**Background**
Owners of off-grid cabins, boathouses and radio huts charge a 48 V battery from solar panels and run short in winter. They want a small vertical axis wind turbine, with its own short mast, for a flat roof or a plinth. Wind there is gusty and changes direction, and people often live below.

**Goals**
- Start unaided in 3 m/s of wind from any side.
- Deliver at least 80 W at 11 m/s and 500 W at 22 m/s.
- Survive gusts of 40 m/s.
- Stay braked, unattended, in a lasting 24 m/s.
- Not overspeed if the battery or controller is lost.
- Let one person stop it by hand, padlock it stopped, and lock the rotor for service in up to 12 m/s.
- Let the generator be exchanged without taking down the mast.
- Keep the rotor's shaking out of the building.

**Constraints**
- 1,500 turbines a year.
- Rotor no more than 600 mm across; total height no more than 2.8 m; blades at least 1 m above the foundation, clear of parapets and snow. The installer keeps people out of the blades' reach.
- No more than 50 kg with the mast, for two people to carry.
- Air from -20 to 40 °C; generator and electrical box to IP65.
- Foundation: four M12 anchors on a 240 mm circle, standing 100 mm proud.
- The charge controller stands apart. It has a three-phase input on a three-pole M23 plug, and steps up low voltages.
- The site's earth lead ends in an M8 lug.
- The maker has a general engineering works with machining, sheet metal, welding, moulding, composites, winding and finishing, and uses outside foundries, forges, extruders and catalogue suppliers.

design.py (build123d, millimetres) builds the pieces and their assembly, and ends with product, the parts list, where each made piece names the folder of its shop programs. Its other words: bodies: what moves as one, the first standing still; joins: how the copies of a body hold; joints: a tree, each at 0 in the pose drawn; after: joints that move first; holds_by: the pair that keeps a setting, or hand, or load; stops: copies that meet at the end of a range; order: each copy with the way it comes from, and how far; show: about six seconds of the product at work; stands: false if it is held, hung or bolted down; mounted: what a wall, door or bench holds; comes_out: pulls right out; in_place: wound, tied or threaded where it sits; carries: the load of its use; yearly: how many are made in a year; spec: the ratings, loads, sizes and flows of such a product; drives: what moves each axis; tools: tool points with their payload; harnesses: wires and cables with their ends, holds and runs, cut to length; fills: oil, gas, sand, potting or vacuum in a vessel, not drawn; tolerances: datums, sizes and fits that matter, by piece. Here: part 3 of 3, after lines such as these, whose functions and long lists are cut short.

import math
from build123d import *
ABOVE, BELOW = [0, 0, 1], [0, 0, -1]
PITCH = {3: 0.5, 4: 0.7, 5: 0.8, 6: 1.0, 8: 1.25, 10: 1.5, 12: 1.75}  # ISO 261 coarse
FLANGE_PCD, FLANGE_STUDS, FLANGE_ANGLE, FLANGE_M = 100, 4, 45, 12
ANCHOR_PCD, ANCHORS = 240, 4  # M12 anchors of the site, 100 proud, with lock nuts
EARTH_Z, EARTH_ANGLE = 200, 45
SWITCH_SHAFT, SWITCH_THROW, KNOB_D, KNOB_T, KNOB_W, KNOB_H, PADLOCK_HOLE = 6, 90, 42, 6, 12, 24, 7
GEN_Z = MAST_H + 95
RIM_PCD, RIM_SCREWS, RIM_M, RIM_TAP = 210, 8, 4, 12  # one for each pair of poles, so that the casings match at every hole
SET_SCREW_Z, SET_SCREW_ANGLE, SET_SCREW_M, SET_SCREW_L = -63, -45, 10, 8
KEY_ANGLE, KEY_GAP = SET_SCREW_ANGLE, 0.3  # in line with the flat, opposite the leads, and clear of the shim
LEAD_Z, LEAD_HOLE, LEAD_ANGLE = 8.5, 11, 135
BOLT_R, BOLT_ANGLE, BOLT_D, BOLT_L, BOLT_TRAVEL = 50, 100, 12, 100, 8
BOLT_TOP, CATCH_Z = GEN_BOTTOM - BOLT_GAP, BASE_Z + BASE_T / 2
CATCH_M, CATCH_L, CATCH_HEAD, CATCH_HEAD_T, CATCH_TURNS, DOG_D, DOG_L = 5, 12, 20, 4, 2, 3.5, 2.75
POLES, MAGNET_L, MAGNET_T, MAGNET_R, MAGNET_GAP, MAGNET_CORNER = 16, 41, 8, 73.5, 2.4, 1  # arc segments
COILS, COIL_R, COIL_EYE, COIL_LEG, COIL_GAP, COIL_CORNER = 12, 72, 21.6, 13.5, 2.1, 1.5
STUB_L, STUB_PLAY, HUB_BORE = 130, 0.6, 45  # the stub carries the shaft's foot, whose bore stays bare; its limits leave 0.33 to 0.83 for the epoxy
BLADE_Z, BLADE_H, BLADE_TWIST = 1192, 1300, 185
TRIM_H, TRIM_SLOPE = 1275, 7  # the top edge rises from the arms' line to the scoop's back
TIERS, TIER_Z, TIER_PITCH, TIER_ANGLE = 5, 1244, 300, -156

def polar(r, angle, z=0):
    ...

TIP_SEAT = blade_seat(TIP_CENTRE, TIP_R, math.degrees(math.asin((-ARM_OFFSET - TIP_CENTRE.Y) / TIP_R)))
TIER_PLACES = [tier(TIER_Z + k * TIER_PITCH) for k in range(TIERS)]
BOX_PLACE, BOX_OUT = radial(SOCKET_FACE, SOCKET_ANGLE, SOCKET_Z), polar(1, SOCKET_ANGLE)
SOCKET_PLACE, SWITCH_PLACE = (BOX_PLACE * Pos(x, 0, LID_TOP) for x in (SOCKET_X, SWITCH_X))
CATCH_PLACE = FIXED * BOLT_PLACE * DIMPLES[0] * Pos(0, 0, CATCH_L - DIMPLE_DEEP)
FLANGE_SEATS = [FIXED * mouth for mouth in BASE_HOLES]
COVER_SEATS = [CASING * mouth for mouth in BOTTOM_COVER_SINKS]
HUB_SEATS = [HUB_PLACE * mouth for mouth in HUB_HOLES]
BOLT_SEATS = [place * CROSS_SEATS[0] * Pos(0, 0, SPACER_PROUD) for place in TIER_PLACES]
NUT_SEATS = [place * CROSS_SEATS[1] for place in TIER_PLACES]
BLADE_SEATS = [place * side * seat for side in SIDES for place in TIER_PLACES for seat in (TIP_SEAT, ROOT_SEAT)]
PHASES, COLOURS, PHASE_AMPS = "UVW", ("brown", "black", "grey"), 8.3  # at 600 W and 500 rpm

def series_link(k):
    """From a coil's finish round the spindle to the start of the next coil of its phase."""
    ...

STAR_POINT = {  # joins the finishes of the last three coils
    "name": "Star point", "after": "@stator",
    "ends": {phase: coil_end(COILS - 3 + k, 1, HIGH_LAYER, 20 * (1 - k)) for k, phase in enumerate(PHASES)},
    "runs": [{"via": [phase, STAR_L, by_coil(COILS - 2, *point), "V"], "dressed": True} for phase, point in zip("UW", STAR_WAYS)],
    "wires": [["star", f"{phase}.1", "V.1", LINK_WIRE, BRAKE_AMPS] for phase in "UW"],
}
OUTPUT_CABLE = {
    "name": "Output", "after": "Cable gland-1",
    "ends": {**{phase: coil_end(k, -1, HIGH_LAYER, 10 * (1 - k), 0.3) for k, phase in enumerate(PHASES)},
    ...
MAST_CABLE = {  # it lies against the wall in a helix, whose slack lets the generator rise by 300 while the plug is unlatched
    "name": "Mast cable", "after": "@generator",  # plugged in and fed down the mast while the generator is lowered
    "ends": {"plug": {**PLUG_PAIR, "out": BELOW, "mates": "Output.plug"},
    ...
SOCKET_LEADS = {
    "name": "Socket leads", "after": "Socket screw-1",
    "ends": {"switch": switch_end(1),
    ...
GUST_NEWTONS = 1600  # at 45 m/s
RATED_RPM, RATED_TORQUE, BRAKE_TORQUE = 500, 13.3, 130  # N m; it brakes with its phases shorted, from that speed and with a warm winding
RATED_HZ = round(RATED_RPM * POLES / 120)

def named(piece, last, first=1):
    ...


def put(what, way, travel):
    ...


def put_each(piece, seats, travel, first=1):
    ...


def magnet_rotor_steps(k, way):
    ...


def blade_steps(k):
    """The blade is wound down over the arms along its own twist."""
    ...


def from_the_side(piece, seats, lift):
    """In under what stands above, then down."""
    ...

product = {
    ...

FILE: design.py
    "joins": [
        # MAG fillet welds, with 309L wire at the stainless boss. No weld metal is drawn
        *([copy, "Mast tube-1", "weld"] for copy in ["Foot plate-1", "Mast flange-1", "Socket boss-1", "Earth boss-1", *named("Gusset", ANCHORS)]),
        *([copy, "Foot plate-1", "weld"] for copy in named("Gusset", ANCHORS)),
        ["Padlock plate-1", "Mast flange-1", "weld"],  # on the side away from the lock bolt
        ["Rotor shaft-1", "Rotor hub-1", "glue"],  # epoxy, cured in a jig that holds the shaft true to the skirt; the lowest cross bolt pins them
        *(["Stator disc-1", copy, "overmould"] for copy in ["Stator carrier-1", *named("Coil", COILS), *named("Stator skin", 2)]),
        ["Stator carrier-1", "Spindle-1", "press"],
        ["Lock handle-1", "Lock bolt-1", "press"],  # an m6 pin in a hole that is reamed 0.02 under
        # The outer rings go into warmed casings and also have retaining compound
        ["Bearing outer ring-1", "Lower casing-1", "press"], ["Bearing outer ring-2", "Upper casing-1", "press"],
        # These grip by their oversize or their ribs as sold, and are drawn as they sit
        ["Grommet-1", "Spindle-1", "press"], ["Shaft seal-1", "Bottom cover-1", "press"], ["Shaft cap-1", "Rotor shaft-1", "press"],
        ["Magnet disc-1", "Lower casing-1", "glue"], ["Magnet disc-2", "Upper casing-1", "glue"],  # bedded in filled epoxy, which passes the stator's heat on
        *([f"Magnet-{k + 1}", f"Magnet disc-{k // POLES + 1}", "glue"] for k in range(2 * POLES)),
        *([f"Blade cushion-{k + 1}", f"Cross arm-{k // 2 % TIERS + 1}", "glue"] for k in range(len(BLADE_SEATS))),
    ],
    # The wind turns the rotor clockwise, seen from above. On its rubber mounts the turbine sways at 4.6 Hz with 7% of critical damping; the next mode is at 25 Hz.
    # The two scoops meet the sway at 140 rpm, in 5 m/s, and the unbalance at 280 rpm; the stress in the mast then ranges over 6 and 2 MPa.
    # So no speed has to be avoided. The survival gust leans the mast by 3 degrees. Running free, the arms yield from 1400 rpm.
    "joints": [
        {"name": "rotor", "type": "hinge", "on": "mast", "moves": "rotor", "at": [0, 0, GEN_Z], "axis": BELOW},
        {"name": "stop switch", "type": "hinge", "on": "mast", "moves": "knob", "at": SWITCH_PLACE.position, "axis": -BOX_OUT, "range": [0, SWITCH_THROW],
         "holds_by": ["Switch knob-1", "Stop switch-1"]},
        {"name": "lock screw", "type": "screw", "on": "mast", "moves": "thumb screw", "at": CATCH_PLACE.position, "axis": polar(1, BOLT_ANGLE),
         "pitch": PITCH[CATCH_M], "range": [0, 360 * CATCH_L / PITCH[CATCH_M]], "comes_out": True},
        {"name": "rotor lock", "type": "slide", "on": "mast", "moves": "bolt", "at": polar(BOLT_R, BOLT_ANGLE, GEN_Z + CATCH_Z), "axis": ABOVE,
         "range": [0, BOLT_TRAVEL], "after": {"lock screw": 360 * CATCH_TURNS}, "holds_by": ["Lock screw-1", "Lock bolt-1"]},
    ],
    "stops": [{"joint": joint, "at": at, "between": ["Lock screw-1", "Lock bolt-1"]} for joint, at in (("lock screw", 0), ("rotor lock", 0), ("rotor lock", BOLT_TRAVEL))],
    # The wind drives and there is no motor: these are the torques with which the generator loads and brakes the rotor, without gearing
    "drives": [{"joint": "rotor", "by": ["Stator disc-1", "Magnet disc-2"], "rated": RATED_TORQUE, "peak": BRAKE_TORQUE, "speed": 6 * RATED_RPM, "brake": False}],
    "tools": [{"on": "Blade-1", "at": (TIER_PLACES[TIERS // 2] * TIP_SEAT).position, "payload_kg": 0}],
    # Disc, casing, cover, hub, box, lid, switch, socket and set screws take thread locker, and the bare faces of flanges and hub take jointing grease
    "order": [
        {"put": named("Mount washer", ANCHORS)}, put(named("Mount sleeve", ANCHORS), ABOVE, 20), put(named("Mount rubber", ANCHORS), ABOVE, 80),
        {"group": "mast", "steps": [
            {"put": ["Foot plate-1"]},
            put("Mast tube-1", ABOVE, 30), put(named("Gusset", ANCHORS), ABOVE, 30), put("Mast flange-1", ABOVE, 30),
            put("Padlock plate-1", BELOW, 20),
            put("Socket boss-1", BOX_OUT, 30), put("Earth boss-1", polar(1, EARTH_ANGLE), 30),
            *(put(f"Earth {piece}-1", polar(1, EARTH_ANGLE), 20) for piece in ("washer", "lock washer", "bolt")),
            put(named("Flange stud", FLANGE_STUDS), ABOVE, 20)]},
        put("@mast", ABOVE, 50), *(put(named(piece, 2 * ANCHORS, ANCHORS + 1), ABOVE, 40) for piece in ("Mount rubber", "Mount washer")),
        {"group": "stator", "steps": [{"put": ["Stator carrier-1", "Stator skin-1"]}, put(named("Coil", COILS), ABOVE, 20), put("Stator skin-2", ABOVE, 20),
                                      {"put": ["Stator disc-1"], "in_place": "poured"}]},
        {"group": "lower rotor", "steps": [{"put": ["Lower casing-1"]}, put(["Bearing inner ring-1", "Bearing outer ring-1"], BELOW, 30),
                                           *magnet_rotor_steps(1, ABOVE), put("Casing O-ring-1", ABOVE, 20)]},
        {"group": "upper rotor", "steps": [{"put": ["Upper casing-1"]}, put(["Bearing inner ring-2", "Bearing outer ring-2"], BELOW, 70),
                                           *magnet_rotor_steps(2, BELOW)]},
        {"group": "sealed cover", "steps": [{"put": ["Bottom cover-1"]}, put("Shaft seal-1", BELOW, 20), put("Cover O-ring-1", ABOVE, 10)]},
        {"group": "generator", "steps": [
            {"put": ["Spindle-1"]}, put("Stator shim-1", ABOVE, 60), put("Stator key-1", polar(1, KEY_ANGLE), 10),
            put("@stator", ABOVE, 60), put("Grommet-1", polar(1, LEAD_ANGLE), 13),
            put("Cable gland-1", BELOW, 20), put("@lower rotor", BELOW, 140),
            put("@upper rotor", ABOVE, 70),  # let down on three jacking screws against the magnets' pull
            put(named("Casing screw", RIM_SCREWS), BELOW, 30), put("@sealed cover", BELOW, 110), put(named("Cover screw", len(COVER_SEATS)), BELOW, 30),
            put("Neck O-ring-1", BELOW, 110), put("Base flange-1", BELOW, 110), put("Spindle nut-1", BELOW, 50),
            put("Set screw-1", polar(1, SET_SCREW_ANGLE), 20)]},
        put("@generator", ABOVE, 60), *from_the_side("Flange washer", FLANGE_SEATS, 20),
        *from_the_side("Flange nut", FLANGE_SEATS, 18),  # 60 N m, with a ring insert in the torque wrench
        {"group": "box", "steps": [{"put": ["Switch box-1"]}, put("Cable gland-2", -BOX_OUT, 20)]},
        put("@box", BOX_OUT, 40), put(named("Box screw", 4), BOX_OUT, 70), put("Lid gasket-1", BOX_OUT, 10),
        {"group": "lid", "steps": [{"put": ["Box lid-1"]}, put(["Stop switch-1", "Switch knob-1"], BOX_OUT, 60), put(named("Switch screw", 4), BOX_OUT, 30),
                                   put("Output socket-1", BOX_OUT, 20), put(named("Socket screw", 4), BOX_OUT, 30)]},
        put("@lid", BOX_OUT, 55), put(named("Lid screw", 4), BOX_OUT, 20), put("Shorting plug-1", BOX_OUT, 20),
        {"group": "lock", "steps": [{"put": ["Lock bolt-1"]}, put("Lock handle-1", polar(1, BOLT_ANGLE + 90), 35)]},
        put("@lock", BELOW, 70), put("Lock screw-1", polar(1, BOLT_ANGLE), 15),
        # The wind rotor is built and balanced to G 6.3 at the works and goes on whole. Washers under its highest and lowest tip screws trim it
        {"group": "wind rotor", "steps": [
            {"put": ["Rotor hub-1"]}, put("Rotor shaft-1", ABOVE, STUB_L + 20),
            *(put(f"Cross arm-{k + 1}", ABOVE, (TIERS - 1 - k) * TIER_PITCH + 50) for k in range(TIERS)),
            *put_each("Cross spacer", BOLT_SEATS, 80), *put_each("Cross washer", BOLT_SEATS + NUT_SEATS, 10),
            *put_each("Cross bolt", BOLT_SEATS, 100), *put_each("Cross nut", NUT_SEATS, 20),  # tightened once the blades are on
            put("Shaft cap-1", ABOVE, 20), *blade_steps(1), *blade_steps(2)]},
        put("@wind rotor", ABOVE, 20), *from_the_side("Hub screw", HUB_SEATS, 27),  # 18 N m
    ],
    "harnesses": [*map(series_link, range(COILS - 3)), STAR_POINT, OUTPUT_CABLE, MAST_CABLE, SOCKET_LEADS],
    "show": [{"move": {"rotor": 180}, "seconds": 1.5}, {"move": {"rotor": 900}, "seconds": 3, "steady": True},
             {"move": {"rotor": 1080, "stop switch": SWITCH_THROW}, "seconds": 1}, {"move": {"lock screw": 360 * CATCH_TURNS}, "seconds": 0.5},
             {"move": {"rotor lock": BOLT_TRAVEL}, "seconds": 0.5}, {"move": {"lock screw": 0}, "seconds": 0.5}],
    "fills": [{"in": "Stator disc-1", "of": "silicone potting", "litres": 0.02}],  # poured into the trough once the links and leads are welded
    "stands": False,
    "mounted": named("Mount washer", 2 * ANCHORS),  # anchored on a roof or plinth that keeps the blades 2700 over where people stand, or inside a fence
    "carries": [{"on": ["Blade-1", "Blade-2"], "newtons": GUST_NEWTONS, "way": [0, 1, 0]}],  # a brief pressure all over both blades, from any side
    "spec": {
        # The 48 V are the battery's, the socket gives 44 V AC; IP65 is meant for generator and switch box, not the open mast
        "volts": 48, "watts": 600, "amps": PHASE_AMPS, "hz": RATED_HZ, "ka": 0.1, "watts_lost": 75, "cooling": "AN", "ip": 65,
        "grams": 45400,
        "size": [527, 527, 2487],
        "mates": [["Base flange-1", "PCD 100"], ["Foot plate-1", "PCD 240"], ["Cable gland-1", "gland M16"],
                  ["Earth bolt-1", "stud M8"]],
        "swap": {"pull": ABOVE, "grip": "Upper casing-1", "release": "with the switch at stop and the wind rotor off: the lock bolt, four M12 nuts, then the latch of the plug in the mast",
                 "live": False, "tools": True},
        "loads": [{"on": "Rotor shaft-1", "newtons": GUST_NEWTONS, "way": [0, 1, 0], "at": [0, 0, BLADE_Z + TRIM_H / 2]},
                  {"joint": "rotor", "newton_metres": RATED_TORQUE}],
    },
}
